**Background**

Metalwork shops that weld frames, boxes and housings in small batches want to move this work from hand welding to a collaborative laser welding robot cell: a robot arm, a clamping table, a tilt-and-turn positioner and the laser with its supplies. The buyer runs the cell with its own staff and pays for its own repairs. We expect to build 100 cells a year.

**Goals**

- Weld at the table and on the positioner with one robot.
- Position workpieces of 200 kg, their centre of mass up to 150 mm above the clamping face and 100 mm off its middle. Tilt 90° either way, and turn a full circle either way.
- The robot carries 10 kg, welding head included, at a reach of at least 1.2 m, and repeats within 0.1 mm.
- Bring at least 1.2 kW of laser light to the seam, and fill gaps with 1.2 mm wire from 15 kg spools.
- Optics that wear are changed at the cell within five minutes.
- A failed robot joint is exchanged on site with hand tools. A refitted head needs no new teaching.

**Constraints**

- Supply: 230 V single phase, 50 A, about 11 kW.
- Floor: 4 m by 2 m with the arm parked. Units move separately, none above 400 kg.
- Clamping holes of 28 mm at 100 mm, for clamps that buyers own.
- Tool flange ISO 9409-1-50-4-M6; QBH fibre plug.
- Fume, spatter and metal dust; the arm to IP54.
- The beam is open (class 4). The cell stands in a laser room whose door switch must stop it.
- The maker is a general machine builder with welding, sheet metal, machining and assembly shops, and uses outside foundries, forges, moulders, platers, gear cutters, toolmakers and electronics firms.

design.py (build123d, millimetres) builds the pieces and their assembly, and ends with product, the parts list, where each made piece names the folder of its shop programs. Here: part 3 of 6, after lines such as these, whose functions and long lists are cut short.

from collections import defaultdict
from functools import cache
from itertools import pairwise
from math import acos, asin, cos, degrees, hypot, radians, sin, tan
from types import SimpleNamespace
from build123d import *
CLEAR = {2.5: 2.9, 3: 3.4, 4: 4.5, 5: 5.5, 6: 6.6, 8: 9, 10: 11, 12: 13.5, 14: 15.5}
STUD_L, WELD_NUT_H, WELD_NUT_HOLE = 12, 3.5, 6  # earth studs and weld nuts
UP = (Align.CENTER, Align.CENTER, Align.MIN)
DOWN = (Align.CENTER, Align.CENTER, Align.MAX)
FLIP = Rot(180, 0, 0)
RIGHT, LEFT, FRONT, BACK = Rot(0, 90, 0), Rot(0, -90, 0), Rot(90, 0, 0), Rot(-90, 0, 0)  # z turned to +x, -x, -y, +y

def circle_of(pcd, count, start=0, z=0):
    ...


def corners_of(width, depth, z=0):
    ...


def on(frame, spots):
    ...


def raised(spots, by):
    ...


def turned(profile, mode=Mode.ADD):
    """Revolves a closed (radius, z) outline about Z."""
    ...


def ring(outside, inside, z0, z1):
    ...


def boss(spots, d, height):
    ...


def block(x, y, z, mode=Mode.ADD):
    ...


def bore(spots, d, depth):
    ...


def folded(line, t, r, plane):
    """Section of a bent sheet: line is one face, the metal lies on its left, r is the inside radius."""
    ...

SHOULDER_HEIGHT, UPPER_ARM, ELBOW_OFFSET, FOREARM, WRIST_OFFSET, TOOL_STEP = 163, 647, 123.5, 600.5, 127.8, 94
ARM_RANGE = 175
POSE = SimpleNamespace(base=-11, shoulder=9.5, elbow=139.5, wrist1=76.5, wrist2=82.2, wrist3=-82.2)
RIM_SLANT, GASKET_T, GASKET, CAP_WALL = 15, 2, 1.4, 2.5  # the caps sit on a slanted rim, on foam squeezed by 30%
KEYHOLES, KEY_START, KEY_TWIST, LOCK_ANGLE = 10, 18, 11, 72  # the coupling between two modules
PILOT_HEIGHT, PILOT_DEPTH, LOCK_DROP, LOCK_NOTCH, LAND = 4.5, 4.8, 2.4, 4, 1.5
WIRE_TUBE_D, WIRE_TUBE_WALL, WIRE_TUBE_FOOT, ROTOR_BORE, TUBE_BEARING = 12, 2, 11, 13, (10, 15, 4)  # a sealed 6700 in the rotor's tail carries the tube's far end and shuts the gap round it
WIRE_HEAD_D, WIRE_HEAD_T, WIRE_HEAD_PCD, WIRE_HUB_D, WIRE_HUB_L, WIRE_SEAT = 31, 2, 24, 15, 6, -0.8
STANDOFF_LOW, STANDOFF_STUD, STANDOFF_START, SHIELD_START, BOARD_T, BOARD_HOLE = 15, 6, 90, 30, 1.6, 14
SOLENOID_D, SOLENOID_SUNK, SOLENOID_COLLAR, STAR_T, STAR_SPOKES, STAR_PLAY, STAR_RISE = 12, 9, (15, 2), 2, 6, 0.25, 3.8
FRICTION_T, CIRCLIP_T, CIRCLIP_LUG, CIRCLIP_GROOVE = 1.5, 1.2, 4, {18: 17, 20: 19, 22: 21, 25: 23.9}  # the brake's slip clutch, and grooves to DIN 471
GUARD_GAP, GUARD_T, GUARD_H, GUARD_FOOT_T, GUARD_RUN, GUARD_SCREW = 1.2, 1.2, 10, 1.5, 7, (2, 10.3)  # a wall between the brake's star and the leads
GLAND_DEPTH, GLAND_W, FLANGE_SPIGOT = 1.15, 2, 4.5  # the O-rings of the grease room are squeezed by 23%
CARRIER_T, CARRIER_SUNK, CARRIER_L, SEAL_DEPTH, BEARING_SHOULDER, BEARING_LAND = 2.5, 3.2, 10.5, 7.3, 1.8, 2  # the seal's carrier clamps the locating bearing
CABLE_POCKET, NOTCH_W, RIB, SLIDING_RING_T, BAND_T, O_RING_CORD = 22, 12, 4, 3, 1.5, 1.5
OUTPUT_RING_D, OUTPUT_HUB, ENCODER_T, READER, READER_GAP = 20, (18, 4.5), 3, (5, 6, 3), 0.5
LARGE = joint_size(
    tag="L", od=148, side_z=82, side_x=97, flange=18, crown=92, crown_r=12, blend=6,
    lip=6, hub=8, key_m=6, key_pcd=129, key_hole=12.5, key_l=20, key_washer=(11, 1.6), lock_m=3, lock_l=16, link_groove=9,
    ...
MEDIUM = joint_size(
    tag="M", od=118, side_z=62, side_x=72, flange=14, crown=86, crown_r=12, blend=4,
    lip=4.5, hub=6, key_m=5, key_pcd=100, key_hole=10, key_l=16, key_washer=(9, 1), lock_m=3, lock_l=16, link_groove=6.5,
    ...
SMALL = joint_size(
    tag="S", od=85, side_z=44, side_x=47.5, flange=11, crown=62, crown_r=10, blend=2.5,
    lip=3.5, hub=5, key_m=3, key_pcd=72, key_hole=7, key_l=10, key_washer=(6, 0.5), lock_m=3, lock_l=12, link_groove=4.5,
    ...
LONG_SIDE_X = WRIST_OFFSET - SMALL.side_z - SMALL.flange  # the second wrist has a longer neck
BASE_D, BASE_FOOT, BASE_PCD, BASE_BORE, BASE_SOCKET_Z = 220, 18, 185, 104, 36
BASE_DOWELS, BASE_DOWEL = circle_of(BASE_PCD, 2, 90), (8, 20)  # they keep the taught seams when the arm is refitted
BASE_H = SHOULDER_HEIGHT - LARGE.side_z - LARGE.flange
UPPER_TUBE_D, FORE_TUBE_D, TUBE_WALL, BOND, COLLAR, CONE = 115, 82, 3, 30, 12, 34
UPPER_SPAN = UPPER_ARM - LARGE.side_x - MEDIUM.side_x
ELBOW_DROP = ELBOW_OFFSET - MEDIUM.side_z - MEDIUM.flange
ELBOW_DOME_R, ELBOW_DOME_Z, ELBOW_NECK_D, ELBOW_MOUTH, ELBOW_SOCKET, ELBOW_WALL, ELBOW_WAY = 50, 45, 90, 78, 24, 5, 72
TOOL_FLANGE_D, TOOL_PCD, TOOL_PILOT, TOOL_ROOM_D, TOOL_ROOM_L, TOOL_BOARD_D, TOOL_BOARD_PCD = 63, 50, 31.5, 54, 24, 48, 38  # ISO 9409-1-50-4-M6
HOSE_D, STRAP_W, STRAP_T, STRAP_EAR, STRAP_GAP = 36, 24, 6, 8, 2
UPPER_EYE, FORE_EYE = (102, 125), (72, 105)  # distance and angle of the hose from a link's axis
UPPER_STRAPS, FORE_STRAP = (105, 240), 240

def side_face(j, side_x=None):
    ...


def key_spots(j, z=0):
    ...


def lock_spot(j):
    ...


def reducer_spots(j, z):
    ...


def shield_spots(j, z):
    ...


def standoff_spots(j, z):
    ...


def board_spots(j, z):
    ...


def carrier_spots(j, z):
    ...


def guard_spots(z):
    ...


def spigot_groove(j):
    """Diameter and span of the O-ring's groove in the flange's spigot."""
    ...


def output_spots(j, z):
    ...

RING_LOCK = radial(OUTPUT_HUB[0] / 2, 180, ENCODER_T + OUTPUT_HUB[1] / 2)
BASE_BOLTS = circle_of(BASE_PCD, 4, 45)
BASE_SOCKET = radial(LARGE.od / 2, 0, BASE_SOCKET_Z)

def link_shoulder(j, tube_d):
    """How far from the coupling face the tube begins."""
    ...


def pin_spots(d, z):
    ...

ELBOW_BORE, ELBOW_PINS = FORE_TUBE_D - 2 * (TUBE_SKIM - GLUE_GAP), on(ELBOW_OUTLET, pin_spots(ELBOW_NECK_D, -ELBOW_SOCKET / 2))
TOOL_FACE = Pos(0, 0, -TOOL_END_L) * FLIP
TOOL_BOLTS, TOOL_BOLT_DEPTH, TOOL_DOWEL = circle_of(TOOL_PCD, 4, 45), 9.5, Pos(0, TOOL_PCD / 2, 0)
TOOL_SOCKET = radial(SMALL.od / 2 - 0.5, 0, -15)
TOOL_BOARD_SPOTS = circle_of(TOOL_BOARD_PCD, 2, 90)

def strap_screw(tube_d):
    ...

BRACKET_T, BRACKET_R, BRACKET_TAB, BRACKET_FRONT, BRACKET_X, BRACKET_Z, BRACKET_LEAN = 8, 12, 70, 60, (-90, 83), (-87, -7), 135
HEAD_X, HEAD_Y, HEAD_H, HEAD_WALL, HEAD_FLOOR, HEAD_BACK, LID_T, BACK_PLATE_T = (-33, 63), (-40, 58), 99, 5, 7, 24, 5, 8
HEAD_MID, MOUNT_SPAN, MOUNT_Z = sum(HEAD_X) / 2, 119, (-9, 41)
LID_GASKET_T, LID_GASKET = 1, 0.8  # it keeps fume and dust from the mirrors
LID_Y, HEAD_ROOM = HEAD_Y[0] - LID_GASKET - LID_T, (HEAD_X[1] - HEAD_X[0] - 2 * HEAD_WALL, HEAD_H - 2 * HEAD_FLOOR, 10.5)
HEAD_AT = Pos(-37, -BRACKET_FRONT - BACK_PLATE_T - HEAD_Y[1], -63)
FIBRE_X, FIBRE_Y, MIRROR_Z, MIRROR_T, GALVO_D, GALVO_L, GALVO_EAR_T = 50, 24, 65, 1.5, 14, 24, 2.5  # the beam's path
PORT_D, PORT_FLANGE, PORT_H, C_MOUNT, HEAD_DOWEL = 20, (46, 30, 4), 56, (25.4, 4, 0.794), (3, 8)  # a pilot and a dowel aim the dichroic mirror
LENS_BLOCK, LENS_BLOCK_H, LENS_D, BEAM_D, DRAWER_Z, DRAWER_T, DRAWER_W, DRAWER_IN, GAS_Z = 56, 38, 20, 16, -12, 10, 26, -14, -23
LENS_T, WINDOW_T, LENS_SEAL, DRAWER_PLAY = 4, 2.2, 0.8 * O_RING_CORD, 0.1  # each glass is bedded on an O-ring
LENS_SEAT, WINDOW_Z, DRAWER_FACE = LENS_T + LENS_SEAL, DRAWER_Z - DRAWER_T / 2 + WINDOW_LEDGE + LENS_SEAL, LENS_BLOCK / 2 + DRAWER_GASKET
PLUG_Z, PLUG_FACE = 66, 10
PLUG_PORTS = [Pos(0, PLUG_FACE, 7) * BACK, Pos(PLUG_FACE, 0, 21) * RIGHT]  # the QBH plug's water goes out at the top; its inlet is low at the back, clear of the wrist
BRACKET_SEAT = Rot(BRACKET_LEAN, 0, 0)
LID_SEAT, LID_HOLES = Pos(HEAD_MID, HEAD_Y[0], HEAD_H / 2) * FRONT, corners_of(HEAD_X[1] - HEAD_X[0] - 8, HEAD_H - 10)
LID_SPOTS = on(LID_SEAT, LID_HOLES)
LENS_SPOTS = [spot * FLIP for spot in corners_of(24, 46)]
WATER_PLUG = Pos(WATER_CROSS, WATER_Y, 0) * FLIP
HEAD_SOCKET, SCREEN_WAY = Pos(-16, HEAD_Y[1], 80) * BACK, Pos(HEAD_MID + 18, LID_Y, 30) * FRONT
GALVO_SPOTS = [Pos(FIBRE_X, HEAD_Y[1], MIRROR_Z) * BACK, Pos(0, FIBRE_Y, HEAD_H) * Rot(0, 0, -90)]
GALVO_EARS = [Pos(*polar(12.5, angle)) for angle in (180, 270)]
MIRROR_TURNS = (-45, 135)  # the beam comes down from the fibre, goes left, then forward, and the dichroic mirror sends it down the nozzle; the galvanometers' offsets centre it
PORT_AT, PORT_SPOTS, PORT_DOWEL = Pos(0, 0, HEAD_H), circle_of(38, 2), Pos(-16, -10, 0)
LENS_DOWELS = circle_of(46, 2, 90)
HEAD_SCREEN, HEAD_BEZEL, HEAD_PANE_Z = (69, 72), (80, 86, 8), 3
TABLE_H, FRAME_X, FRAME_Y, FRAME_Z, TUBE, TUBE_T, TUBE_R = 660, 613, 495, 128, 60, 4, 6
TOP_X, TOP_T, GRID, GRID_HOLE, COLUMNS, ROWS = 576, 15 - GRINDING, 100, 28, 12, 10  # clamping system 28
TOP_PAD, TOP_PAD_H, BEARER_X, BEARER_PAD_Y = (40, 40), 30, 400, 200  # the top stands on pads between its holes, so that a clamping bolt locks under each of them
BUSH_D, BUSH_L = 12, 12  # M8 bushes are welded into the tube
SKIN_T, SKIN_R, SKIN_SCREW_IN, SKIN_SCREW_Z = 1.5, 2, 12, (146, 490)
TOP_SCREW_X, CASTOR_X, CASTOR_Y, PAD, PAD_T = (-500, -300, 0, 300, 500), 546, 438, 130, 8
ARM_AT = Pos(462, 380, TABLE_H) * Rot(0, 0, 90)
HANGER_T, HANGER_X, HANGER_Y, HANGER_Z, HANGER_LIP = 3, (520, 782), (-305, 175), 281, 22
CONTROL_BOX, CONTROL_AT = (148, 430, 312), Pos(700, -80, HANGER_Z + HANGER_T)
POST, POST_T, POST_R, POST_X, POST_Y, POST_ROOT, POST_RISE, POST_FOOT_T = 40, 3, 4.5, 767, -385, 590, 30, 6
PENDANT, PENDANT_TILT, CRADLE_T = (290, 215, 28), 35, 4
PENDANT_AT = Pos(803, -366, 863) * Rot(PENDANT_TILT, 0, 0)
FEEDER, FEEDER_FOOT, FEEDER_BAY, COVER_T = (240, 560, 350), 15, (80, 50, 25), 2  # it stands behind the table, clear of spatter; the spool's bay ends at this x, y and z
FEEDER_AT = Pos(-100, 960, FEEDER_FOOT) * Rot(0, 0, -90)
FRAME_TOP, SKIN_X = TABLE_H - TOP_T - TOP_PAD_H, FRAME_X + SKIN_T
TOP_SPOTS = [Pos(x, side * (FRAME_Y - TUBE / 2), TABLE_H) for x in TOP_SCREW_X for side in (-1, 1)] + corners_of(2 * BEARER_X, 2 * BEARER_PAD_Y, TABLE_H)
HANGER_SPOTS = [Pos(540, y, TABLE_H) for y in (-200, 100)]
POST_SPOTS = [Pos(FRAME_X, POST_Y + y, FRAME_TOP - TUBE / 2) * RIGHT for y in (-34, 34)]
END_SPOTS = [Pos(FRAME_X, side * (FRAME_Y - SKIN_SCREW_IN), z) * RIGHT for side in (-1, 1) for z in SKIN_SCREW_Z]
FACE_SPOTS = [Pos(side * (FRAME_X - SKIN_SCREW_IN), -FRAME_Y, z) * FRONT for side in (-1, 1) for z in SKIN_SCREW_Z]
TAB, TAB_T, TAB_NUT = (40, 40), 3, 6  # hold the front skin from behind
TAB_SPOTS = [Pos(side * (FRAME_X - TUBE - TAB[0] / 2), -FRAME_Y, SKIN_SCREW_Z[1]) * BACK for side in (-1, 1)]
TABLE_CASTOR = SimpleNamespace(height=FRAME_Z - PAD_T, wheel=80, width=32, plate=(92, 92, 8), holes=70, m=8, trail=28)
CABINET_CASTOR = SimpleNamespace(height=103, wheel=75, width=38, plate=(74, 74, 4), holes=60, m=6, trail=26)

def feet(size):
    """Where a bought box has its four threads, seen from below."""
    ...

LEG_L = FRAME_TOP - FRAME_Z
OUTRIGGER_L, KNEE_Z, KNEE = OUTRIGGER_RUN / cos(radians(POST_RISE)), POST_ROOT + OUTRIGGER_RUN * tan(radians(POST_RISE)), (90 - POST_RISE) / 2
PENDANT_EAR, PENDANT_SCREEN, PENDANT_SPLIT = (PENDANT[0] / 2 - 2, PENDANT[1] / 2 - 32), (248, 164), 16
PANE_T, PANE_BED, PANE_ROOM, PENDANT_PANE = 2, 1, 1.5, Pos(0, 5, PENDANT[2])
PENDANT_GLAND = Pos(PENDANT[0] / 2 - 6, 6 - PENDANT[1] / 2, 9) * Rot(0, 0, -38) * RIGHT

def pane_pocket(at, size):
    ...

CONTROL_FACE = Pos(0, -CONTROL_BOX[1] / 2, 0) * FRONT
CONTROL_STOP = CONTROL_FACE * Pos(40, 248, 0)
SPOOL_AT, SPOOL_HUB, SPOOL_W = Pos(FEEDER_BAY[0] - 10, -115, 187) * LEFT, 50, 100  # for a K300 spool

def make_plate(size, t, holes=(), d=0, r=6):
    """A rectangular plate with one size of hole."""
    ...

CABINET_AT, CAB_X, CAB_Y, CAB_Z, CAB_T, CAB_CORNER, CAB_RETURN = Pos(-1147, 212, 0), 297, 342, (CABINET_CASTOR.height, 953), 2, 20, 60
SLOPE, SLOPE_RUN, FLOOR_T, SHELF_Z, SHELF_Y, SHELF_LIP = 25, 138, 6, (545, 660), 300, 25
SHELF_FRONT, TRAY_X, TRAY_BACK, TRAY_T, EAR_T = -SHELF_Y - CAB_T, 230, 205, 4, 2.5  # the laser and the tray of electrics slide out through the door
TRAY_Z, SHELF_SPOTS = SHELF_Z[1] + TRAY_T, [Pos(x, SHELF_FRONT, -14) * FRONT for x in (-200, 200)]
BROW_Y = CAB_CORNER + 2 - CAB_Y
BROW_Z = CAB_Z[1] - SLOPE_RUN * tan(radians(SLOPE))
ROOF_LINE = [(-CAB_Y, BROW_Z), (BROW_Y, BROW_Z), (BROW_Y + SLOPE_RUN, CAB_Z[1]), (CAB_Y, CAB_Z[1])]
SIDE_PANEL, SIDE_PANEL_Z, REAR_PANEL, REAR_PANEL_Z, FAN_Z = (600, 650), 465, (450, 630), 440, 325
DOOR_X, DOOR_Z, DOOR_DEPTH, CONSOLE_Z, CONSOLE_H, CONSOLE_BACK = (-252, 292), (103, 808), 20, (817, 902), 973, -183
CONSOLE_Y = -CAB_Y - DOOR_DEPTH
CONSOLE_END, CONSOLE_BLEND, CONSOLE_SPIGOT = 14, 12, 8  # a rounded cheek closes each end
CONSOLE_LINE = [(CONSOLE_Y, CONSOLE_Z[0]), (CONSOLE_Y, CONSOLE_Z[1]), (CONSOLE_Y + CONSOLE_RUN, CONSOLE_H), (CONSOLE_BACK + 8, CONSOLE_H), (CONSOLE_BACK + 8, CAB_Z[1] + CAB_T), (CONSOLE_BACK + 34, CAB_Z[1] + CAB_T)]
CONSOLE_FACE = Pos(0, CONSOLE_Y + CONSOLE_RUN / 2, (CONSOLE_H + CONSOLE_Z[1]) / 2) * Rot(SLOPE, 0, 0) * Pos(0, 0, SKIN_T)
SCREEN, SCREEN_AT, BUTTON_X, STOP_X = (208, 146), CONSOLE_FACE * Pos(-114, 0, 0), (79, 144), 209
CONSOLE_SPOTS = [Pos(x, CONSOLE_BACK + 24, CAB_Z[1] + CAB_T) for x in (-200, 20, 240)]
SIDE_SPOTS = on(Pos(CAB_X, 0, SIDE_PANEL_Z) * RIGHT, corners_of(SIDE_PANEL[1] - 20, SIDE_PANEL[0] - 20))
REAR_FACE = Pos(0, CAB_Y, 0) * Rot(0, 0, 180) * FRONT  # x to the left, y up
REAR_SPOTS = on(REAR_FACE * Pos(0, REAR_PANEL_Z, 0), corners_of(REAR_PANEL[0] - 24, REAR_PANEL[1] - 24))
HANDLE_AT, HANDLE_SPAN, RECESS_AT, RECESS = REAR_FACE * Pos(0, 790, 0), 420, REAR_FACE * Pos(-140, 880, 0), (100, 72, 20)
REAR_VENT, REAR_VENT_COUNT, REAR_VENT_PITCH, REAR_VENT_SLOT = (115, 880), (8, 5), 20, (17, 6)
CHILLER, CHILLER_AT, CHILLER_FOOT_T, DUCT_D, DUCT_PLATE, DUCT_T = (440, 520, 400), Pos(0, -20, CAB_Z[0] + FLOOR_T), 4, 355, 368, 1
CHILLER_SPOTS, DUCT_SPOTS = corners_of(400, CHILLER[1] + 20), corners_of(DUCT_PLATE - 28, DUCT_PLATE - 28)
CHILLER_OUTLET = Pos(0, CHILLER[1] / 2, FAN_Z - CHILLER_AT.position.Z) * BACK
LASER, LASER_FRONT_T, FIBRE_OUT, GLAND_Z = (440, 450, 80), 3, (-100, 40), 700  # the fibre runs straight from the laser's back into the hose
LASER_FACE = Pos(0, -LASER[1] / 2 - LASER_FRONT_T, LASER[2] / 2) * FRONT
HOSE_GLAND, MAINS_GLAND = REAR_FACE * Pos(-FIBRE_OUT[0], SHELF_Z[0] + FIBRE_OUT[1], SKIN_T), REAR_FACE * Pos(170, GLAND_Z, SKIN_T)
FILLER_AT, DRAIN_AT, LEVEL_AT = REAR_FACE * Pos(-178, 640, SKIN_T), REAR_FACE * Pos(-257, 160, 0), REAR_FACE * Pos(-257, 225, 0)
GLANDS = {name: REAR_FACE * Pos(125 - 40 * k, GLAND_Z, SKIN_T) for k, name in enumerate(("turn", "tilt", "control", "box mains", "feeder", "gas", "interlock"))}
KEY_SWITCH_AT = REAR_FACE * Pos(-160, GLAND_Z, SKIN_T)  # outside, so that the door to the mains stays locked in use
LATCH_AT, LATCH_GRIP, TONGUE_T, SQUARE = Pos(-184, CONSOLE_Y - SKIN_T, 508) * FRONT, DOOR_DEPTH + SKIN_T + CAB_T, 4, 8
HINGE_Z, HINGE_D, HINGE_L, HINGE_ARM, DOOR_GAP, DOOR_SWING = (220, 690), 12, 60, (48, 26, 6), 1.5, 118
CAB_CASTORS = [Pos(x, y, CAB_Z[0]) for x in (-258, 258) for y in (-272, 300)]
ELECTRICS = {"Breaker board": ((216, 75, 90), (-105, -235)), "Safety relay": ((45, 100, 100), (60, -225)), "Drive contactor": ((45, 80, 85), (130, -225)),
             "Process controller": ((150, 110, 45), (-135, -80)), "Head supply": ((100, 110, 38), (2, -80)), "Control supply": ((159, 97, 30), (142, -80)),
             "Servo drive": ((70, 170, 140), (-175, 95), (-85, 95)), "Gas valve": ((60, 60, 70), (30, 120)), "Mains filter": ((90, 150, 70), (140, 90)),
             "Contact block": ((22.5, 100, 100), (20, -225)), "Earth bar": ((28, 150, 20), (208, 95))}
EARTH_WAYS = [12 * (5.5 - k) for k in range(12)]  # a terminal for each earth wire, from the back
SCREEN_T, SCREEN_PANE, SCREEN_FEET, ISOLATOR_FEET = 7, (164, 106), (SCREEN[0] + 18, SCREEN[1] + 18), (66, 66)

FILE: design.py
def make_cabinet_floor():
    with BuildPart() as floor:
        with BuildSketch(Plane.XY.offset(CAB_Z[0])):
            RectangleRounded(2 * (CAB_X - CAB_T), 2 * (CAB_Y - CAB_T), CAB_CORNER - CAB_T)
        extrude(amount=FLOOR_T)
        bore([at * spot for at in CAB_CASTORS for spot in corners_of(CABINET_CASTOR.holes, CABINET_CASTOR.holes, FLOOR_T)], CABINET_CASTOR.m, FLOOR_T)
        bore(on(CHILLER_AT, CHILLER_SPOTS), 6, FLOOR_T)
    return floor.part


def make_cabinet_roof():
    with BuildPart() as roof:
        extrude(folded(ROOF_LINE, CAB_T, CAB_T, Plane.YZ), CAB_X, both=True)
        with BuildSketch():
            RectangleRounded(2 * CAB_X, 2 * CAB_Y, CAB_CORNER)
        extrude(amount=CONSOLE_H, mode=Mode.INTERSECT)
        with BuildSketch(Plane(Pos(20, BROW_Y + SLOPE_RUN / 2, (BROW_Z + CAB_Z[1]) / 2) * Rot(SLOPE, 0, 0))):  # way for the console's switches
            RectangleRounded(480, 120, 8)
        extrude(amount=2 * CAB_T, both=True, mode=Mode.SUBTRACT)
        bore(CONSOLE_SPOTS, WELD_NUT_HOLE, CAB_T)
    return roof.part


def make_cabinet_back():
    with BuildPart() as back:
        with BuildSketch(Plane(REAR_FACE)):
            with Locations((0, sum(CAB_Z) / 2)):
                Rectangle(2 * (CAB_X - CAB_RETURN), CAB_Z[1] - CAB_Z[0])
            with Locations((0, REAR_PANEL_Z)):
                RectangleRounded(REAR_PANEL[0] - 48, REAR_PANEL[1] - 48, 8, mode=Mode.SUBTRACT)
            with Locations(REAR_VENT):  # slots in a basket weave
                for fewer, slant in ((0, -45), (1, 45)):
                    with GridLocations(REAR_VENT_PITCH, REAR_VENT_PITCH, *(count - fewer for count in REAR_VENT_COUNT)):
                        SlotOverall(*REAR_VENT_SLOT, rotation=slant, mode=Mode.SUBTRACT)
        extrude(amount=-CAB_T)
        with BuildSketch(Plane(RECESS_AT)):
            RectangleRounded(*RECESS[:2], 2)
        extrude(amount=-CAB_T, mode=Mode.SUBTRACT)
        bore(REAR_SPOTS, WELD_NUT_HOLE, CAB_T)
        bore(on(HANDLE_AT, [Pos(x * HANDLE_SPAN / 2, 0, 0) for x in (-1, 1)]), CLEAR[6], CAB_T)
    return back.part


def make_isolator_pan():
    """The recess that the isolator stands in; its floor lies on z = 0."""
    x, y, rim, gap = RECESS[0] / 2, RECESS[1] / 2, RECESS[2] - CAB_T, SKIN_R + 0.5
    with BuildPart() as pan:
        extrude(folded([(x, rim), (x, 0), (-x, 0), (-x, rim)], SKIN_T, SKIN_R, Plane.XZ), y - gap, both=True)
        extrude(folded([(y, rim), (y, 0), (-y, 0), (-y, rim)], SKIN_T, SKIN_R, Plane.YZ), x - gap, both=True)
        bore([Pos()], 36, SKIN_T)
        bore(raised(feet(ISOLATOR_FEET), SKIN_T), CLEAR[4], SKIN_T)
    return pan.part


def fan_grille():
    """Five rings of slots round a hole: the chiller's air leaves here."""
    with BuildSketch() as grille:
        Circle(22)
        for k, count in enumerate((4, 5, 6, 7, 8)):
            r = 55 + 30 * k
            for n in range(count):
                SlotArc(CenterArc((0, 0), r, 20 * k + 360 * n / count, 360 / count - degrees(28 / r)), 15)
    return grille.sketch


def make_rear_panel():
    with BuildPart() as panel:
        with BuildSketch(Plane(REAR_FACE)):
            with Locations((0, REAR_PANEL_Z)):
                RectangleRounded(*REAR_PANEL, 5)
            with Locations((0, FAN_Z)):
                add(fan_grille(), mode=Mode.SUBTRACT)
        extrude(amount=SKIN_T)
        bore(raised(REAR_SPOTS, SKIN_T), CLEAR[4], SKIN_T)
        bore([HOSE_GLAND], 50.5, SKIN_T)
        bore([MAINS_GLAND, FILLER_AT], 25.5, SKIN_T)
        bore(GLANDS.values(), 20.5, SKIN_T)
        bore([KEY_SWITCH_AT], 22.5, SKIN_T)
    return panel.part


def make_side_panel():
    with BuildPart() as panel:
        with BuildSketch(Plane.YZ.offset(CAB_X)):
            with Locations((0, SIDE_PANEL_Z)):
                RectangleRounded(*SIDE_PANEL, 5)
            for z, columns, rows in ((688, 3, 7), (319, 4, 18)):  # air inlets
                with Locations((0, z)):
                    with GridLocations(111, 13, columns, rows):
                        Rectangle(105, 6, mode=Mode.SUBTRACT)
        extrude(amount=SKIN_T)
        bore(raised(SIDE_SPOTS, SKIN_T), CLEAR[4], SKIN_T)
    return panel.part


def make_shelf():
    with BuildPart() as shelf:
        line = [(-SHELF_Y, -SHELF_LIP), (-SHELF_Y, -CAB_T), (SHELF_Y, -CAB_T), (SHELF_Y, -SHELF_LIP)]
        extrude(folded(line, CAB_T, CAB_T, Plane.YZ), CAB_X - CAB_T, both=True)
        bore(SHELF_SPOTS, WELD_NUT_HOLE, CAB_T)
    return shelf.part


def ears(size):
    """Where a unit on the tray is screwed down from above."""
    return [Pos(side * (size[0] / 2 - 14), side * (size[1] / 2 + 7), 0) for side in (-1, 1)]


def make_tray():
    with BuildPart() as tray:
        extrude(folded([(SHELF_FRONT, -SHELF_LIP), (SHELF_FRONT, 0), (TRAY_BACK, 0)], TRAY_T, 2 * CAB_T, Plane.YZ), TRAY_X, both=True)
        bore(raised(SHELF_SPOTS, TRAY_T), CLEAR[4], TRAY_T)
        bore([Pos(*at, TRAY_T) * ear for size, *spots in ELECTRICS.values() for at in spots for ear in ears(size)], 4, TRAY_T)
    return tray.part


def make_tray_unit(name):
    size = ELECTRICS[name][0]
    with BuildPart() as case:
        Box(*size, align=UP)
        fillet(case.edges().filter_by(Axis.Z), 4)
        with Locations(*ears(size)):
            Box(14, 14, EAR_T, align=UP)
        bore(raised(ears(size), EAR_T), CLEAR[4], EAR_T)
    return case.part


def make_earth_bar():
    """The wires go in from above, and each has a clamping screw that looks toward the side panel."""
    w, d, h = size = ELECTRICS["Earth bar"][0]
    with BuildPart() as bar:
        Box(w, d + 28, EAR_T, align=UP)
        Box(12, d, h, align=UP)
        boss([Pos(6, y, h - 8) * RIGHT for y in EARTH_WAYS], 8, 4)
        bore([Pos(0, y, h) for y in EARTH_WAYS], 7, 13)
        bore(raised(ears(size), EAR_T), CLEAR[4], EAR_T)
    return bar.part


def make_laser_source():
    """A rack unit: its front plate has two handles, and hangs down over the shelf's lip."""
    w, d, h = LASER
    with BuildPart() as laser:
        Box(w, d, h, align=UP)
        block((-w / 2 - 5, w / 2 + 5), (-d / 2 - LASER_FRONT_T, -d / 2), (-SHELF_LIP, h))
        bore(raised(on(Pos(0, -SHELF_FRONT - d / 2, 0), SHELF_SPOTS), LASER_FRONT_T), CLEAR[4], LASER_FRONT_T)
        with Locations(*on(LASER_FACE, [Pos(x, 0, 0) for x in (-90, 90)])):
            Box(8, 70, 30, align=UP)
            Box(8, 54, 22, align=UP, mode=Mode.SUBTRACT)
    return laser.part


def make_key_switch():
    with BuildPart() as switch:
        add(make_panel_body(22, 45, 29, 9))
        with BuildSketch(Plane.XZ):
            with Locations((0, 20)):
                RectangleRounded(22, 24, 6)
        extrude(amount=1.2, both=True)
    return switch.part


def make_console():
    with BuildPart() as console:
        extrude(folded(CONSOLE_LINE, SKIN_T, SKIN_R, Plane.YZ.offset(DOOR_X[0] + CONSOLE_END)), DOOR_X[1] - DOOR_X[0] - 2 * CONSOLE_END, dir=(1, 0, 0))
        with BuildSketch(Plane(SCREEN_AT)):
            Rectangle(SCREEN[0] - 23, SCREEN[1] - 23)
        extrude(amount=-SKIN_T, mode=Mode.SUBTRACT)
        bore(raised(on(SCREEN_AT, feet(SCREEN_FEET)), SKIN_T), CLEAR[3], SKIN_T)
        bore([CONSOLE_FACE * Pos(x, 0, 0) for x in (*BUTTON_X, STOP_X)], 22.5, SKIN_T)
        bore(raised(CONSOLE_SPOTS, SKIN_T), CLEAR[4], SKIN_T)
    return console.part


def make_console_cheek(side):
    """The right cheek (side 1) or the left (-1): its spigot is bonded under the console, which ends on x = 0."""
    lift, (foot, brow, crest, back) = CAB_T + 0.5, CONSOLE_LINE[:4]
    under = [(back[0], CAB_Z[1] + lift + 2), (BROW_Y + SLOPE_RUN - 1, CAB_Z[1] + lift), (BROW_Y - 1, BROW_Z + lift), (-CAB_Y - 0.5, BROW_Z + lift), (-CAB_Y - 0.5, CONSOLE_Z[0])]
    skin = [(foot[0] - SKIN_T, foot[1]), (brow[0] - SKIN_T, brow[1] + SKIN_T * tan(radians(45 - SLOPE / 2))), (crest[0] - SKIN_T * tan(radians(SLOPE / 2)), crest[1] + SKIN_T), (back[0], back[1] + SKIN_T)]
    with BuildPart() as cheek:
        with BuildSketch(Plane.YZ):
            Polygon(*skin, *under, align=None)
        extrude(amount=CONSOLE_END, dir=(1, 0, 0))
        end = cheek.faces().sort_by(Axis.X)[-1].edges()
        fillet([end.sort_by_distance((CONSOLE_END, (a[0] + b[0]) / 2, (a[1] + b[1]) / 2))[0] for a, b in pairwise(skin)], CONSOLE_BLEND)
        with BuildSketch(Plane.YZ) as spigot:
            Polygon(foot, brow, crest, back, *under, align=None)
            fillet([spigot.vertices().sort_by_distance(corner)[0] for corner in (brow, crest, back)], SKIN_R)
        extrude(amount=CONSOLE_SPIGOT, dir=(-1, 0, 0))
        with BuildSketch(Plane.YZ.offset(-CONSOLE_SPIGOT)):
            Polygon(foot, brow, crest, back, *under, align=None)
            offset(amount=-3, kind=Kind.INTERSECTION)
        extrude(amount=CONSOLE_SPIGOT + CONSOLE_END / 2, dir=(1, 0, 0), mode=Mode.SUBTRACT)
        if side < 0:
            mirror(about=Plane.YZ, mode=Mode.REPLACE)
    return cheek.part


def make_door():
    front, back, gap = CONSOLE_Y - SKIN_T, -CAB_Y - DOOR_GAP, SKIN_R + SKIN_T + 0.5
    with BuildPart() as door:
        across = [(DOOR_X[0], back), (DOOR_X[0], front), (DOOR_X[1], front), (DOOR_X[1], back)]
        extrude(folded(across, SKIN_T, SKIN_R, Plane.XY.offset(DOOR_Z[0] + gap)), DOOR_Z[1] - DOOR_Z[0] - 2 * gap, dir=(0, 0, 1))
        down = [(back, DOOR_Z[1]), (front, DOOR_Z[1]), (front, DOOR_Z[0]), (back, DOOR_Z[0])]
        extrude(folded(down, SKIN_T, SKIN_R, Plane.YZ.offset(DOOR_X[0] + gap)), DOOR_X[1] - DOOR_X[0] - 2 * gap, dir=(1, 0, 0))
        bore([LATCH_AT], 22.5, SKIN_T)
    return door.part


def make_latch():
    with BuildPart() as latch:
        with BuildSketch():
            RectangleRounded(34, 112, 5)
        extrude(amount=10)
        with BuildSketch(Plane.XY.offset(10)):  # the gap round the swing handle
            RectangleRounded(22, 80, 4)
            RectangleRounded(20, 78, 3, mode=Mode.SUBTRACT)
        extrude(amount=-3, mode=Mode.SUBTRACT)
        with BuildSketch(Plane.XY.offset(10)):  # the lock that holds the handle folded in, and its keyway
            with Locations((0, 28)):
                Circle(7)
                Circle(6.5, mode=Mode.SUBTRACT)
                Rectangle(2, 8)
        extrude(amount=-3, mode=Mode.SUBTRACT)
        Cylinder(11, 16, align=DOWN)
        bore([Pos()], 11.5, 16)
    return latch.part


def make_latch_spindle():
    end = LATCH_GRIP + TONGUE_T - 0.2
    with BuildPart() as spindle:
        Cylinder(5.7, LATCH_GRIP, align=DOWN)
        Box(SQUARE, SQUARE, end, align=DOWN)
        bore([Pos(0, 0, -end) * FLIP], 6, 12)
    return spindle.part

def make_latch_tongue():
    with BuildPart() as tongue:
        with BuildSketch():
            with Locations((-28, 0)):
                SlotOverall(80, 20)
            Rectangle(SQUARE + 0.1, SQUARE + 0.1, mode=Mode.SUBTRACT)
        extrude(amount=-TONGUE_T)
    return tongue.part


def make_hinge_half(pin):
    r, end = HINGE_D / 2, HINGE_L / 2
    with BuildPart() as half:
        turned([(0, -end), (2, -end), (r, 5 - end), (r, 0), (3.5, 0), (3.5, 20), (0, 20)] if pin else [(3.55, 0), (r, 0), (r, end - 5), (2, end), (0, end), (0, 22), (3.55, 22)])
    return half.part


def make_screen_case():
    with BuildPart() as case:
        with BuildSketch():
            RectangleRounded(*SCREEN, 3)
        extrude(amount=SCREEN_T)
        Box(SCREEN[0] - 24, SCREEN[1] - 24, 22, align=DOWN)
        pane_pocket(Pos(0, 0, SCREEN_T), SCREEN_PANE)
        bore(feet(SCREEN_FEET), 3, 5.5)
    return case.part


def make_panel_body(thread, length, d, height, way=0):
    """What goes through a panel and takes a nut behind it: push buttons and glands."""
    with BuildPart() as body:
        turned([(way / 2, -length), (thread / 2, -length), (thread / 2, 0), (d / 2, 0), (d / 2, 0.7 * height), (0.42 * d, height), (way / 2, height)])
    return body.part


def make_water_filler():
    """A square funnel with a flap on top."""
    with BuildPart() as filler:
        Cylinder(12.5, 10, align=DOWN)
        with BuildSketch():
            RectangleRounded(44, 48, 4)
        extrude(amount=36)
        fillet(filler.faces().sort_by(Axis.Z)[-1].edges(), 3)
        block((-23, 23), (18, 19), (4, 37), Mode.SUBTRACT)
        block((-20, 20), (18, 19), (4, 33))
    return filler.part


def make_drain_cock():
    """Its lever stands across the way when it is shut, and its spout looks down."""
    with BuildPart() as cock:
        add(make_panel_body(20, 10, 26, 36))
        boss([Pos(0, 0, 18) * FRONT], 12, 34)
        boss([Pos(0, 0, 18) * BACK], 10, 20)
        with BuildSketch(Plane(Pos(0, 20, 18) * BACK)):
            with Locations((-10, 0)):
                SlotOverall(34, 12)
        extrude(amount=5)
    return cock.part


def make_handle():
    with BuildPart() as handle:
        with Locations(Pos(0, 0, 40) * RIGHT):
            Cylinder(12, HANDLE_SPAN)
        for x in (-HANDLE_SPAN / 2, HANDLE_SPAN / 2):
            block((x - 13, x + 13), (-14, 14), (0, 54))
            bore([Pos(x, 0, 0) * FLIP], 6, 16)
    return handle.part


def make_isolator():
    with BuildPart() as switch:
        Box(*ISOLATOR_FEET, 12, align=UP)
        Cylinder(17.5, 60, align=DOWN)
        bore(feet(ISOLATOR_FEET), 4, 10)
    return switch.part


def make_isolator_knob():
    with BuildPart() as knob:
        Cylinder(22, 8, align=UP)
        Box(12, 50, 24, align=UP)
    return knob.part


def make_chiller_frame():
    w, d, h = (CHILLER[0] / 2, CHILLER[1] / 2, CHILLER[2])
    with BuildPart() as frame:
        Box(*CHILLER, align=UP)
        block((-w, w), (20 - d, d - 90), (25, h - 10), Mode.SUBTRACT)  # open sides draw the air
        bore([CHILLER_OUTLET], 284, 90)
        bore(on(CHILLER_OUTLET, DUCT_SPOTS), 4, 10)
        with Locations(*CHILLER_SPOTS):
            Box(28, 20, CHILLER_FOOT_T, align=UP)
        bore(raised(CHILLER_SPOTS, CHILLER_FOOT_T), CLEAR[6], CHILLER_FOOT_T)
    return frame.part


def make_duct():
    """Leads the chiller's hot air to the rear grille, so that it isn't drawn in again"""
    with BuildPart() as duct:
        add(make_plate((DUCT_PLATE, DUCT_PLATE), DUCT_T, DUCT_SPOTS, CLEAR[4]))
        bore([Pos(0, 0, DUCT_T)], DUCT_D - 2 * DUCT_T, DUCT_T)
        ring(DUCT_D, DUCT_D - 2 * DUCT_T, 0, CAB_Y - CAB_T - 0.5 - (CHILLER_AT * CHILLER_OUTLET).position.Y)
    return duct.part


def make_level_window():
    with BuildPart() as window:
        with BuildSketch():
            RectangleRounded(26, 50, 3)
        extrude(amount=4)
        with BuildSketch(Plane.XY.offset(4)):
            SlotOverall(36, 10, rotation=90)
        extrude(amount=-1, mode=Mode.SUBTRACT)
    return window.part


def make_fan():
    with BuildPart() as fan:
        ring(284, 276, 0, 70)
        Cylinder(45, 70, align=UP)
        for k in range(5):
            with Locations(Rot(0, 0, 72 * k) * Pos(90, 0, 35) * Rot(35, 0, 0)):
                Box(96, 64, 2)
    return fan.part


def make_compressor():
    with BuildPart() as compressor:
        Cylinder(62, 260, align=UP)
        fillet(compressor.edges().sort_by(Axis.Z)[-1], 35)
    return compressor.part


# ---------------------------------------------------------------- where every copy goes, and in which order

places, bodies = defaultdict(list), defaultdict(list, cell=[])
joins, joints, couples, drives, cables, order = [], [], [], [], [], []
# Screws in the arm, the head and the positioner are of class 12.9 where they carry torque, and all go in with threadlocker.
# The coupling screws are of class 8.8, drawn to 8, 5.5 and 2.2 kN: under 200 MPa below their washers, and 1.7 times the peak torque by friction.
X, Y, Z = (1, 0, 0), (0, 1, 0), (0, 0, 1)
NX, NY, NZ = (-1, 0, 0), (0, -1, 0), (0, 0, -1)


def point(frame, *local):
    return [round(v, 3) for v in (frame * Pos(*local)).position]


def way_of(frame, local):
    return [round(v, 6) for v in ((frame * Pos(*local)).position - frame.position).normalized()]


def put(name, at, body):
    places[name].append(at)
    bodies[body].append(copy := f"{name}-{len(places[name])}")
    return copy


def step(steps, copies, at, way, travel, **more):
    steps.append({"put": copies, "from": way_of(at, way), "travel": travel, **more})


def fit(steps, name, at, body="cell", way=Z, travel=60, to=(), by="weld"):
    """Puts one copy in from its own direction way, and joins it to the copies in to."""
    copy = put(name, at, body)
    step(steps, [copy], at, way, travel)
    joins.extend([copy, other, by] for other in to)
    return copy


def screws(steps, kind, m, length, spots, body="cell", travel=None):
    step(steps, [put(f"{kind} screw M{m}x{length}", at, body) for at in spots], spots[0], Z, travel or length + 4)


def led_in(steps, copies, at, *moves):
    """Copies that come in round a corner; moves: from their place outward, in the frame at."""
    steps.append({"put": copies, "path": [[round(v, 3) for v in (at * Pos(*move)).position - at.position] for move in moves]})


def unit(steps, at, parts, way=Z, travel=60, body="cell"):
    """Puts the parts of one bought unit in together: (name, place in the unit, body)."""
    copies = [put(name, at * (rest[0] if rest else Pos()), rest[1] if rest[1:] else body) for name, *rest in parts]
    step(steps, copies, at, way, travel)
    return copies


def aside(steps, name, built, at=Pos(), way=Z, travel=200, **more):
    steps.append({"group": name, "steps": built})
    step(steps, ["@" + name], at, way, travel, **more)


def hinge(name, fixed, moves, at, reach=None, axis=Z, **more):
    joints.append({"name": name, "type": "hinge", "on": fixed, "moves": moves, "at": point(at, 0, 0, 0), "axis": way_of(at, axis), **({"range": reach} if reach else {}), **more})


def cable(d, finish, *way):
    """way: (body, frame, place, direction) in that frame."""
    cables.append({"d": d, "finish": finish, "through": [[body, point(frame, *spot), way_of(frame, heading)] for body, frame, spot, heading in way]})


def standing_screws(steps, j, face, body):
    """They go in a turn short of tight, which the groove clears by 1.2 or more; after the twist an open torque spanner draws them up through the groove, before the band covers it."""
    screws(steps, "Coupling", j.key_m, j.key_l, [face * spot for spot in key_spots(j, j.lip)], body)


def pin_on(steps, spots, body, *parts):
    for at in spots:
        fit(steps, "Link pin", at * Pos(0, 0, -0.2), body, travel=12, to=parts, by="press")


def couple_on(name, built, j, face, body, band, tapped_half_moves=False):
    """Brings a group over the standing screws, twists it home, clocks it and covers the gap."""
    sign = -1 if tapped_half_moves else 1
    aside(order, name, built, face, (0, 0, sign), 60, turn={"at": point(face, 0, 0, 0), "axis": way_of(face, Z), "angle": -sign * KEY_TWIST})
    screws(order, "Set", j.lock_m, j.lock_l, [face * lock_spot(j)], body)
    copy = put(band[0], face, body)
    order.append({"put": [copy], "in_place": "opened"})
    joins.extend([copy, other, "press"] for other in band[1:])  # the band grips by its stretch


def module(name, j, at, face, case, output, pose, side_x=None):
    """One joint of the arm. at: the housing's place; face: the coupling that its flange meets; case, output: their bodies."""
    t, rotor, steps, inside = " " + j.tag, name + " rotor", [], j.top_z
    up = lambda z: at * Pos(0, 0, z)
    turning = lambda z: face * Pos(0, 0, z + j.flange)
    housing = fit(steps, "Long housing S" if side_x else "Housing" + t, at, case)
    stator = unit(steps, up(j.stack_z), [("Stator" + t,), ("Winding" + t, Pos(0, 0, j.stack)), ("Winding" + t, FLIP)], travel=inside, body=case)[0]
    rings, spindle, closing = [(f"Bearing {j.bearing_name} inner", Pos(), rotor), (f"Bearing {j.bearing_name} outer", Pos(), case)], [], []
    front = unit(steps, up(j.front_z), rings, NZ)
    shaft = fit(spindle, "Rotor shaft" + t, at, rotor)
    magnets = fit(spindle, "Magnet ring" + t, up(j.stack_z), rotor, travel=90, to=[shaft], by="glue")
    rear = unit(spindle, up(j.shield_z), rings)
    aside(steps, name + " spindle", spindle, at, Z, inside)
    fit(steps, f"Circlip {j.bearing[0]}", up(j.front_z - CIRCLIP_T), rotor, NZ, to=[shaft], by="snap")
    fit(steps, "Carrier O-ring" + t, up(j.front_z + GLAND_DEPTH / 2), case, NZ)
    carrier = fit(closing, "Seal carrier" + t, up(j.front_z), case)
    fit(closing, f"Shaft seal {j.seal[0]}", up(j.seal_z) * FLIP, case, travel=15, to=[carrier], by="press")
    aside(steps, name + " seal", closing, at, NZ, 60)
    screws(steps, "Countersunk", 3, 8, on(at, carrier_spots(j, j.front_z - CARRIER_T)), case, 60)
    fit(steps, "Wave washer" + t, up(j.shield_z + j.bearing[2]), case)
    shield = fit(steps, "End shield" + t, up(j.shield_z), case)
    screws(steps, "Socket", j.shield_m, j.shield_l, on(at, shield_spots(j, j.deck_z)), case, 50)
    if j.guarded:  # in the large joints the shield's slot lies 13 outside the star
        fit(steps, "Lead guard", up(j.deck_z) * j.guard, case)
        screws(steps, "Button", 3, 6, on(up(j.deck_z) * j.guard, guard_spots(GUARD_FOOT_T)), case, 50)
    # If it falls in at speed, the star slips between its friction discs at about the reducer's peak torque.
    solenoid = unit(steps, up(j.deck_z) * Pos(-j.solenoid_r, 0, 0), [("Brake solenoid",), ("Brake pin", Pos(0, 0, SOLENOID_COLLAR[1] - SOLENOID_SUNK))], body=case)[0]
    pair = " S" if j is SMALL else " L"
    stack = (("Disc spring" + t, j.spring_z, rotor), ("Friction disc" + pair, j.star_z - FRICTION_T, rotor), ("Brake star" + pair, j.star_z, name + " star"), ("Friction disc" + pair, j.star_z + STAR_T, rotor))
    clutch = [fit(steps, piece, up(z), body, travel=20) for piece, z, body in stack]
    fit(steps, f"Circlip {j.nose_d}", up(j.clip_z) * Rot(0, 0, 90), rotor, travel=20, to=[shaft], by="snap")
    fit(steps, f"Motor encoder ring {j.encoder_d}", up(j.tail_z - ENCODER_T), rotor, to=[shaft], by="glue")
    steady = unit(steps, up(j.tail_z - TUBE_BEARING[2]), [("Tube bearing inner", Pos(), output), ("Tube bearing outer", Pos(), rotor)], travel=20)
    step(steps, [put(f"Standoff M3x{STANDOFF_LOW}", spot, case) for spot in on(at, board_spots(j, j.deck_z))], at, Z, 50)
    fit(steps, "O-ring" + t, up(j.seat_z + 0.4 * O_RING_CORD), case, NZ)
    flexspline, spline, wave = unit(steps, at, [("Flexspline" + t, Pos(), case), ("Circular spline" + t, at.inverse() * turning(j.output_z), output), ("Wave generator" + t, Pos(0, 0, j.wave_z), rotor)], NZ)
    screws(steps, "Socket", j.m, j.reducer_l, [at * spot * FLIP for spot in reducer_spots(j, j.reducer_z)], case)
    sliding = fit(steps, "Sliding ring" + t, turning(-SLIDING_RING_T - 0.3), output, NZ, 20)
    sealed = []
    flange = fit(sealed, "Flange" + t, face, output)
    sealed.append({"put": [put("Flange O-ring" + t, face * Pos(0, 0, spigot_groove(j)[1] + GLAND_W / 2), output)], "in_place": "opened"})
    aside(steps, name + " flange", sealed, face, NZ, 20)
    screws(steps, "Socket", j.m, j.output_l, [face * spot * FLIP for spot in output_spots(j, j.m + 0.5 - PILOT_HEIGHT)], output)
    conduit, head = [], face * Pos(0, 0, WIRE_SEAT)
    hub = fit(conduit, "Wire hub", head, output)
    tube = fit(conduit, "Wire tube" + t, head * Pos(0, 0, -WIRE_HEAD_T), output, Z, 20, [hub], "press")
    fit(steps, "Hub O-ring", head * Pos(0, 0, GLAND_DEPTH / 2), output, NZ, 10)
    aside(steps, name + " wire way", conduit, head, NZ, inside)
    screws(steps, "Button", 3, 8, [head * spot * FLIP for spot in circle_of(WIRE_HEAD_PCD, 3, 0, -WIRE_HEAD_T)], output)
    card = []
    board = fit(card, "Drive board" + pair, up(j.board_z), case)
    fit(card, "Motor encoder reader", up(j.board_z) * Pos(0, j.encoder_d / 2 + READER_GAP + READER[1] / 2, 0) * FLIP, case, to=[board], by="solder")
    fit(card, "Encoder reader", up(j.board_z + BOARD_T) * Pos(0, OUTPUT_RING_D / 2 + READER_GAP + READER[1] / 2, 0), case, to=[board], by="solder")
    aside(steps, name + " board", card, at, Z, 60)
    screws(steps, "Button", 3, 6, on(at, board_spots(j, j.board_z + BOARD_T)), case, 40)
    fit(steps, "Output encoder ring", up(j.ring_z), output)  # comes off again to free the board
    screws(steps, "Set", 3, 4, [up(j.ring_z) * RING_LOCK * Pos(0, 0, -0.01)], output, 5)
    step(steps, [put(f"Standoff M3x{j.standoff}", spot, case) for spot in on(at, standoff_spots(j, j.deck_z))], at, Z, 60)
    cover, lined = [], []  # the cap goes on when the harness is connected; its gasket is self-adhesive
    cap = fit(lined, "Cap" + t, at, case)
    fit(lined, "Cap gasket" + t, at * j.rim * Pos(0, 0, (GASKET - GASKET_T) / 2), case, (-sin(radians(RIM_SLANT)), 0, -cos(radians(RIM_SLANT))), 20, [cap], "glue")
    aside(cover, name + " cap", lined, at, Z, 80)
    screws(cover, "Socket", 3, 8, on(at, standoff_spots(j, j.cap_seat_z + CAP_WALL)), case, 25)
    standing_screws(steps, j, at * side_face(j, side_x), case)
    joins.extend([[stator, housing, "glue"], [solenoid, shield, "glue"], [wave, shaft, "press"], [front[0], shaft, "press"], [rear[0], shaft, "press"], [steady[1], shaft, "press"]])
    fixed, moves = (output, case) if j is LARGE else (case, output)
    hinge(name, fixed, moves, at, [-ARM_RANGE - pose, ARM_RANGE - pose], Z if name == "base" else NZ)
    hinge(rotor, case, rotor, at)
    hinge(name + " slip", rotor, name + " star", at, holds_by=clutch[1:3])
    couples.append({"follows": rotor, "drive": name, "ratio": j.ratio if name == "shoulder" else -j.ratio, "between": [wave, flexspline if j is LARGE else spline], "unit": True})
    drives.append({"joint": name, "by": [stator, magnets], "rated": j.rated, "peak": j.peak, "speed": j.speed, "brake": True})
    return SimpleNamespace(j=j, at=at, face=face, case=case, output=output, steps=steps, cover=cover, band=["Band" + t, flange, sliding], side_x=side_x or j.side_x)


def strap(steps, name, tube_d, at, tube, body):
    fit(steps, name, at, body, Z, 480, [tube], "clamp")
    spot = at * strap_screw(tube_d)
    screws(steps, "Socket", 5, 25, [spot], body)
    fit(steps, "Lock nut M5", spot * Pos(0, 0, -2 * STRAP_EAR - STRAP_GAP) * FLIP, body, Z, 12)


def castors(steps, name, c, spots, length):
    for at in spots:
        unit(steps, at, [(f"{name} castor plate",), (f"{name} castor fork",), (f"{name} castor wheel",)], NZ, 30)
        for side in (-1, 1):  # the fork is swung aside for the driver
            pair = [put(f"Socket screw M{c.m}x{length}", at * Pos(side * c.holes / 2, y * c.holes / 2, -c.plate[2]) * FLIP, "cell") for y in (-1, 1)]
            led_in(steps, pair, at, (0, 0, -length - 4), (side * c.holes, 0, 0))


def from_below(steps, at, spots, t, m, length):
    screws(steps, "Button", m, length, raised(on(at, spots), t))


def panel_mount(steps, at, parts, nut, t, body="cell"):
    copies = unit(steps, at, parts, travel=60, body=body)
    fit(steps, nut, at * Pos(0, 0, -t) * FLIP, body, travel=50)
    return copies


# the table
table, frame = [], []
LEGS = [Pos(x * (FRAME_X - TUBE / 2), y * (FRAME_Y - TUBE / 2), FRAME_Z + LEG_L / 2) * Rot(0, 0, turn) * LEFT for x, y, turn in ((1, 1, 0), (-1, 1, 90), (-1, -1, 180), (1, -1, 270))]
legs = [fit(frame, "Table leg", at, way=X, travel=600) for at in LEGS]
low, high, rails = FRAME_Z + TUBE / 2, FRAME_TOP - TUBE / 2, {}
for name, z, way in (("Bottom rail", low, NZ), ("Top rail", high, Z)):
    for side, pair in ((1, legs[:2]), (-1, legs[2:])):
        rails[z, side] = fit(frame, name, Pos(0, side * (FRAME_Y - TUBE / 2), z), way=way, travel=80, to=pair)
for name, side, z in (("Cross rail", -1, low), ("Cross rail", -1, high), ("Cross rail", 1, low), ("Post rail", 1, high)):
    rails[name] = fit(frame, name, Pos(side * (FRAME_X - TUBE / 2), 0, z) * Rot(0, 0, 90), way=(0, -side, 0), travel=80, to=legs[::3] if side > 0 else legs[1:3])
for at in POST_SPOTS:
    fit(frame, "Threaded bush", at * Pos(0, 0, -BUSH_L), travel=20, to=[rails["Post rail"]])
bearers = [fit(frame, "Cross rail", Pos(side * BEARER_X, 0, high) * Rot(0, 0, 90), travel=80, to=[rails[high, -1], rails[high, 1]]) for side in (-1, 1)]
for at, rail in zip(raised(TOP_SPOTS, -TOP_T), len(TOP_SCREW_X) * [rails[high, -1], rails[high, 1]] + sorted(2 * bearers)):
    fit(frame, "Top pad", at, travel=20, to=[rail])
TABLE_STUDS = [Pos(x, FRAME_Y - TUBE / 2, FRAME_Z) * FLIP for x in (-400, 400, 450)]
for at in TABLE_STUDS:
    fit(frame, "Earth stud", at, travel=20, to=[rails[low, 1]])
TABLE_CASTORS = [Pos(x * CASTOR_X, y * CASTOR_Y, FRAME_Z - PAD_T) for x, y in ((1, 1), (-1, 1), (-1, -1), (1, -1))]
for at, leg, side in zip(TABLE_CASTORS, legs, (1, 1, -1, -1)):
    fit(frame, "Castor pad", at, way=NZ, travel=20, to=[leg, rails[low, side]])
for at, leg in zip(TAB_SPOTS, legs[2:]):
    fit(frame, "Skin tab", at * Pos(0, 0, TAB_NUT), to=[leg])
aside(table, "table frame", frame)
castors(table, "Table", TABLE_CASTOR, TABLE_CASTORS, 16)
table_top = fit(table, "Table top", Pos())
screws(table, "Countersunk", 8, 25, TOP_SPOTS)
for name, at in (("Right skin", Pos()), ("Left skin", Rot(0, 0, 180))):
    fit(table, name, at, way=X, travel=80)
    screws(table, "Button", 4, 8, raised(on(at, END_SPOTS), SKIN_T))
apron = []
skin = fit(apron, "Front skin", Pos())
for side in (-1, 1):
    fit(apron, "Apron cheek", Pos(side * (SKIN_X - SKIN_T / 2), 0, 0), way=(side, 0, 0), travel=20, to=[skin])
for at in TAB_SPOTS:
    fit(apron, "Weld nut", at, to=[skin])
aside(table, "apron", apron, way=NY, travel=60)
screws(table, "Button", 4, 8, raised(FACE_SPOTS[::2], SKIN_T))
screws(table, "Button", 6, 8, raised(TAB_SPOTS, TAB_NUT + TAB_T), travel=120)  # driven through the open back
fit(table, "Rear skin", Rot(0, 0, 180), way=NY, travel=80)
screws(table, "Button", 4, 8, raised(on(Rot(0, 0, 180), FACE_SPOTS), SKIN_T))
shelf = []
hanger = fit(shelf, "Hanger", Pos())
HANGER_STUD = Pos(CONTROL_AT.position.X, HANGER_Y[1] - 20, HANGER_Z) * FLIP
fit(shelf, "Earth stud", HANGER_STUD, travel=20, to=[hanger])
unit(shelf, CONTROL_AT, [("Control box",), ("Control box collar", CONTROL_STOP), ("Control box stop", CONTROL_STOP * Pos(0, 0, 2)), *[("Green lamp", CONTROL_FACE * Pos(x, 248, 0)) for x in (-49, -19)],
                         *[("Red lamp", CONTROL_FACE * Pos(x, 199, 0)) for x in (-49, -19, 11, 41)]], (0, -1, 0.02), 520)
from_below(shelf, CONTROL_AT, feet(CONTROL_BOX), HANGER_T, 6, 12)
aside(table, "control shelf", shelf, way=Z, travel=450)
screws(table, "Button", 6, 12, raised(HANGER_SPOTS, HANGER_T))
post = []
foot = fit(post, "Post foot", Pos())
outrigger = fit(post, "Outrigger", Pos(SKIN_X + POST_FOOT_T, POST_Y, POST_ROOT) * Rot(0, -POST_RISE, 0), way=X, to=[foot])
upright = fit(post, "Pendant post", Pos(POST_X, POST_Y, KNEE_Z) * LEFT, way=X, to=[outrigger])
holder = fit(post, "Pendant cradle", PENDANT_AT, to=[upright])
aside(table, "pendant arm", post, way=X, travel=200)
screws(table, "Socket", 8, 16, raised(POST_SPOTS, SKIN_T + POST_FOOT_T))
pendant = unit(table, PENDANT_AT, [("Pendant back",), ("Pendant front",), ("Pendant screen", PENDANT_PANE * Pos(0, 0, -PANE_T)), ("Pendant screen bed", PENDANT_PANE * Pos(0, 0, -PANE_T)),
                                   ("Pendant stop", Pos(*PENDANT_EAR, PENDANT[2]) * Pos(6, 0, 0)), ("Pendant sleeve", PENDANT_GLAND * Pos(0, 0, 30))], Y, 180)
joins.append([pendant[0], holder, "rests"])
aside(order, "table", table)
feed = []
feeder = fit(feed, "Wire feeder", FEEDER_AT)
fit(feed, "Wire spool", FEEDER_AT * SPOOL_AT, travel=130)
fit(feed, "Spool nut", FEEDER_AT * SPOOL_AT * Pos(0, 0, SPOOL_W), travel=30)
fit(feed, "Spool cover", FEEDER_AT, travel=FEEDER[2], to=[feeder], by="rests")
aside(order, "feeder", feed, way=Y)

# the arm, from the base out
C1 = ARM_AT * Pos(0, 0, BASE_H)
M1 = C1 * Pos(0, 0, LARGE.flange) * Rot(0, 0, 90 + POSE.base)
C2 = M1 * side_face(LARGE)
M2 = C2 * Pos(0, 0, LARGE.flange) * Rot(0, 0, 180 - POSE.shoulder)
UPPER = M2 * side_face(LARGE)
UPPER_END = UPPER * Pos(0, 0, UPPER_SPAN) * FLIP
M3 = UPPER_END * side_face(MEDIUM).inverse()
C3 = M3 * Pos(0, 0, -MEDIUM.flange) * Rot(0, 0, 180 - POSE.elbow)
FORE = C3 * Pos(0, 0, -ELBOW_DROP) * RIGHT
FORE_END = FORE * Pos(0, 0, FOREARM - SMALL.side_x) * FLIP * Rot(0, 0, 180)
M4 = FORE_END * side_face(SMALL).inverse()
C4 = M4 * Pos(0, 0, -SMALL.flange) * Rot(0, 0, POSE.wrist1)
M5 = C4 * side_face(SMALL, LONG_SIDE_X).inverse()
C5 = M5 * Pos(0, 0, -SMALL.flange) * Rot(0, 0, POSE.wrist2)
M6 = C5 * side_face(SMALL).inverse()
C6 = M6 * Pos(0, 0, -SMALL.flange) * Rot(0, 0, POSE.wrist3)
FLANGE = C6 * TOOL_FACE
BRACKET = FLANGE * BRACKET_SEAT.inverse()
HEAD = BRACKET * HEAD_AT

for at in raised(on(ARM_AT, BASE_DOWELS), -BASE_DOWEL[1] / 2):
    fit(order, "Base dowel", at, travel=25, to=[table_top], by="press")
fit(order, "Arm base", ARM_AT)
screws(order, "Socket", 10, 30, on(ARM_AT * Pos(0, 0, BASE_FOOT), BASE_BOLTS))
fit(order, "Supply socket", ARM_AT * BASE_SOCKET, travel=30)
standing_screws(order, LARGE, C1, "cell")
J1 = module("base", LARGE, M1, C1, "turret", "cell", POSE.base)
couple_on("first joint", J1.steps, LARGE, C1, "cell", J1.band)
J2 = module("shoulder", LARGE, M2, C2, "upper arm", "turret", POSE.shoulder)
couple_on("second joint", J2.steps, LARGE, C2, "turret", J2.band)
link = []
tube = fit(link, "Upper arm tube", UPPER * Pos(0, 0, link_shoulder(LARGE, UPPER_TUBE_D)), "upper arm")
UPPER_EYES = [UPPER * Pos(0, 0, z) * Rot(0, 0, 180 - UPPER_EYE[1] - 8) for z in UPPER_STRAPS]
for at in UPPER_EYES:
    strap(link, "Upper arm strap", UPPER_TUBE_D, at, tube, "upper arm")
ends = [fit(link, name, at, "upper arm", NZ, 40, [tube], "glue") for name, at in (("Link end L", UPPER), ("Link end M", UPPER_END))]
for end, j, at in zip(ends, (LARGE, MEDIUM), (UPPER, UPPER_END)):
    pin_on(link, on(at, pin_spots(UPPER_TUBE_D, link_shoulder(j, UPPER_TUBE_D) + BOND / 2)), "upper arm", tube, end)
couple_on("upper arm link", link, LARGE, UPPER, "upper arm", ["Link band L", ends[0]])
J3 = module("elbow", MEDIUM, M3, C3, "upper arm", "forearm", POSE.elbow)
couple_on("third joint", J3.steps, MEDIUM, UPPER_END, "upper arm", ["Link band M", ends[1]], True)
link = []
elbow = fit(link, "Elbow", C3, "forearm")
standing_screws(link, MEDIUM, C3, "forearm")
tube = fit(link, "Forearm tube", FORE * Pos(0, 0, ELBOW_MOUTH - ELBOW_SOCKET), "forearm", Z, 40, [elbow], "glue")
pin_on(link, on(C3, ELBOW_PINS), "forearm", elbow, tube)
link.append({"put": [seam := put("Link band S", FORE * Pos(0, 0, ELBOW_MOUTH), "forearm")], "in_place": "opened"})
joins.append([seam, tube, "press"])
FORE_EYE_AT = FORE * Pos(0, 0, FORE_STRAP) * Rot(0, 0, 10)
strap(link, "Forearm strap", FORE_TUBE_D, FORE_EYE_AT, tube, "forearm")
end = fit(link, "Link end S", FORE_END, "forearm", NZ, 40, [tube], "glue")
pin_on(link, on(FORE_END, pin_spots(FORE_TUBE_D, link_shoulder(SMALL, FORE_TUBE_D) + BOND / 2)), "forearm", tube, end)
couple_on("forearm link", link, MEDIUM, C3, "forearm", J3.band, True)
J4 = module("wrist 1", SMALL, M4, C4, "forearm", "wrist", POSE.wrist1 - 90)
couple_on("fourth joint", J4.steps, SMALL, FORE_END, "forearm", ["Link band S", end], True)
J5 = module("wrist 2", SMALL, M5, C5, "wrist", "hand", POSE.wrist2 - 90, LONG_SIDE_X)
couple_on("fifth joint", J5.steps, SMALL, C4, "wrist", J4.band, True)
J6 = module("wrist 3", SMALL, M6, C6, "hand", "tool", POSE.wrist3 + 90)
couple_on("sixth joint", J6.steps, SMALL, C5, "hand", J5.band, True)
link = []
fit(link, "Tool end", C6, "tool")
TOOL_BOARD = C6 * Pos(0, 0, 3 - TOOL_ROOM_L)
step(link, [put("Board spacer", spot * Pos(0, 0, -3), "tool") for spot in on(TOOL_BOARD, TOOL_BOARD_SPOTS)], C6, Z, 40)
fit(link, "Tool board", TOOL_BOARD, "tool")
screws(link, "Socket", 3, 8, on(TOOL_BOARD * Pos(0, 0, BOARD_T), TOOL_BOARD_SPOTS), "tool", 40)
fit(link, "Tool socket", C6 * TOOL_SOCKET, "tool", travel=20)
standing_screws(link, SMALL, C6, "tool")
couple_on("tool end", link, SMALL, C6, "tool", J6.band, True)
order += [cover for m in (J1, J2, J3, J4, J5, J6) for cover in m.cover]

# the head
link = []
bracket = fit(link, "Head bracket", BRACKET, "tool")
fit(link, "Centring bush", FLANGE, "tool", NZ, 20, [bracket], "press")
fit(link, "Dowel", FLANGE * TOOL_DOWEL * Pos(0, 0, -5), "tool", NZ, 20, [bracket], "press")
aside(order, "bracket", link, FLANGE, Z, 60)
screws(order, "Socket", 6, 16, on(FLANGE * Pos(0, 0, BRACKET_T), TOOL_BOLTS), "tool", 110)
head = []
body = fit(head, "Head body", HEAD, "tool")
fit(head, "Water plug", HEAD * WATER_PLUG, "tool", travel=10, to=[body], by="glue")  # with thread sealant, it shuts the water's cross drilling
for spot, turn in zip(GALVO_SPOTS, MIRROR_TURNS):
    unit(head, HEAD * spot, [("Galvanometer",), ("Galvanometer mirror", Pos(0, 0, -GALVO_L - 4) * Rot(0, 0, turn) * FLIP * Pos(0, -MIRROR_T / 2, 0))], travel=50, body="tool")
    screws(head, "Button", 3, 8, raised(on(HEAD * spot, GALVO_EARS), GALVO_EAR_T), "tool")
PORT = HEAD * PORT_AT
fit(head, "Head dowel", PORT * PORT_DOWEL * Pos(0, 0, -HEAD_DOWEL[1] / 2 - 0.5), "tool", travel=10, to=[body], by="press")
unit(head, PORT, [("Camera port",), ("Dichroic mirror", Pos(0, 0, MIRROR_Z - HEAD_H))], body="tool")
screws(head, "Socket", 3, 10, raised(on(PORT, PORT_SPOTS), PORT_FLANGE[2]), "tool")
fit(head, "Camera", PORT * Pos(0, 0, PORT_H), "tool", travel=20)
socket = unit(head, HEAD * Pos(FIBRE_X, FIBRE_Y, HEAD_H), [("Fibre socket",), ("Collimator lens", Pos(0, 0, -4)), ("Fibre plug", Pos(0, 0, PLUG_Z))], travel=120, body="tool")[0]
PLUG = HEAD * Pos(FIBRE_X, FIBRE_Y, HEAD_H + PLUG_Z)
for spot in PLUG_PORTS:
    fit(head, "Push-in fitting", PLUG * spot, "tool", travel=15)
fit(head, "Tool socket", HEAD * HEAD_SOCKET, "tool", travel=20)

fit(head, "Lid gasket", HEAD * LID_SEAT * Pos(0, 0, (LID_GASKET - LID_GASKET_T) / 2), "tool", travel=20)
lid = fit(head, "Head lid", HEAD, "tool", NY, 20)
screws(head, "Socket", 3, 12, raised(on(HEAD, LID_SPOTS), LID_GASKET + LID_T), "tool")
screen = unit(head, HEAD * Pos(HEAD_MID, LID_Y, HEAD_H / 2) * FRONT, [("Head screen frame",), ("Head screen", Pos(0, 0, HEAD_PANE_Z))], travel=20, body="tool")[0]
joins.append([screen, lid, "glue"])
lens = []
lens_block = fit(lens, "Lens block", HEAD, "tool")
fit(lens, "Focusing lens", HEAD * Pos(0, 0, -LENS_SEAT), "tool", travel=10)
fit(lens, "Lens seal", HEAD * Pos(0, 0, -LENS_SEAL / 2), "tool", travel=10)
for spot in LENS_DOWELS:
    fit(lens, "Head dowel", HEAD * spot * Pos(0, 0, -HEAD_DOWEL[1] / 2), "tool", travel=10, to=[lens_block], by="press")
aside(head, "lens", lens, HEAD, NZ, 20)
screws(head, "Socket", 4, 45, raised(on(HEAD, LENS_SPOTS), LENS_BLOCK_H), "tool")
drawer = []
fit(drawer, "Window drawer", HEAD, "tool")
for name, z in (("Lens seal", WINDOW_Z - LENS_SEAL / 2), ("Protective window", WINDOW_Z), ("Window retainer", WINDOW_Z + WINDOW_T)):
    fit(drawer, name, HEAD * Pos(0, 0, z), "tool", travel=15)
fit(drawer, "Drawer O-ring", HEAD * Pos(0, 0, DRAWER_Z - DRAWER_T / 2 - DRAWER_PLAY + GLAND_DEPTH / 2), "tool", NZ, 10)
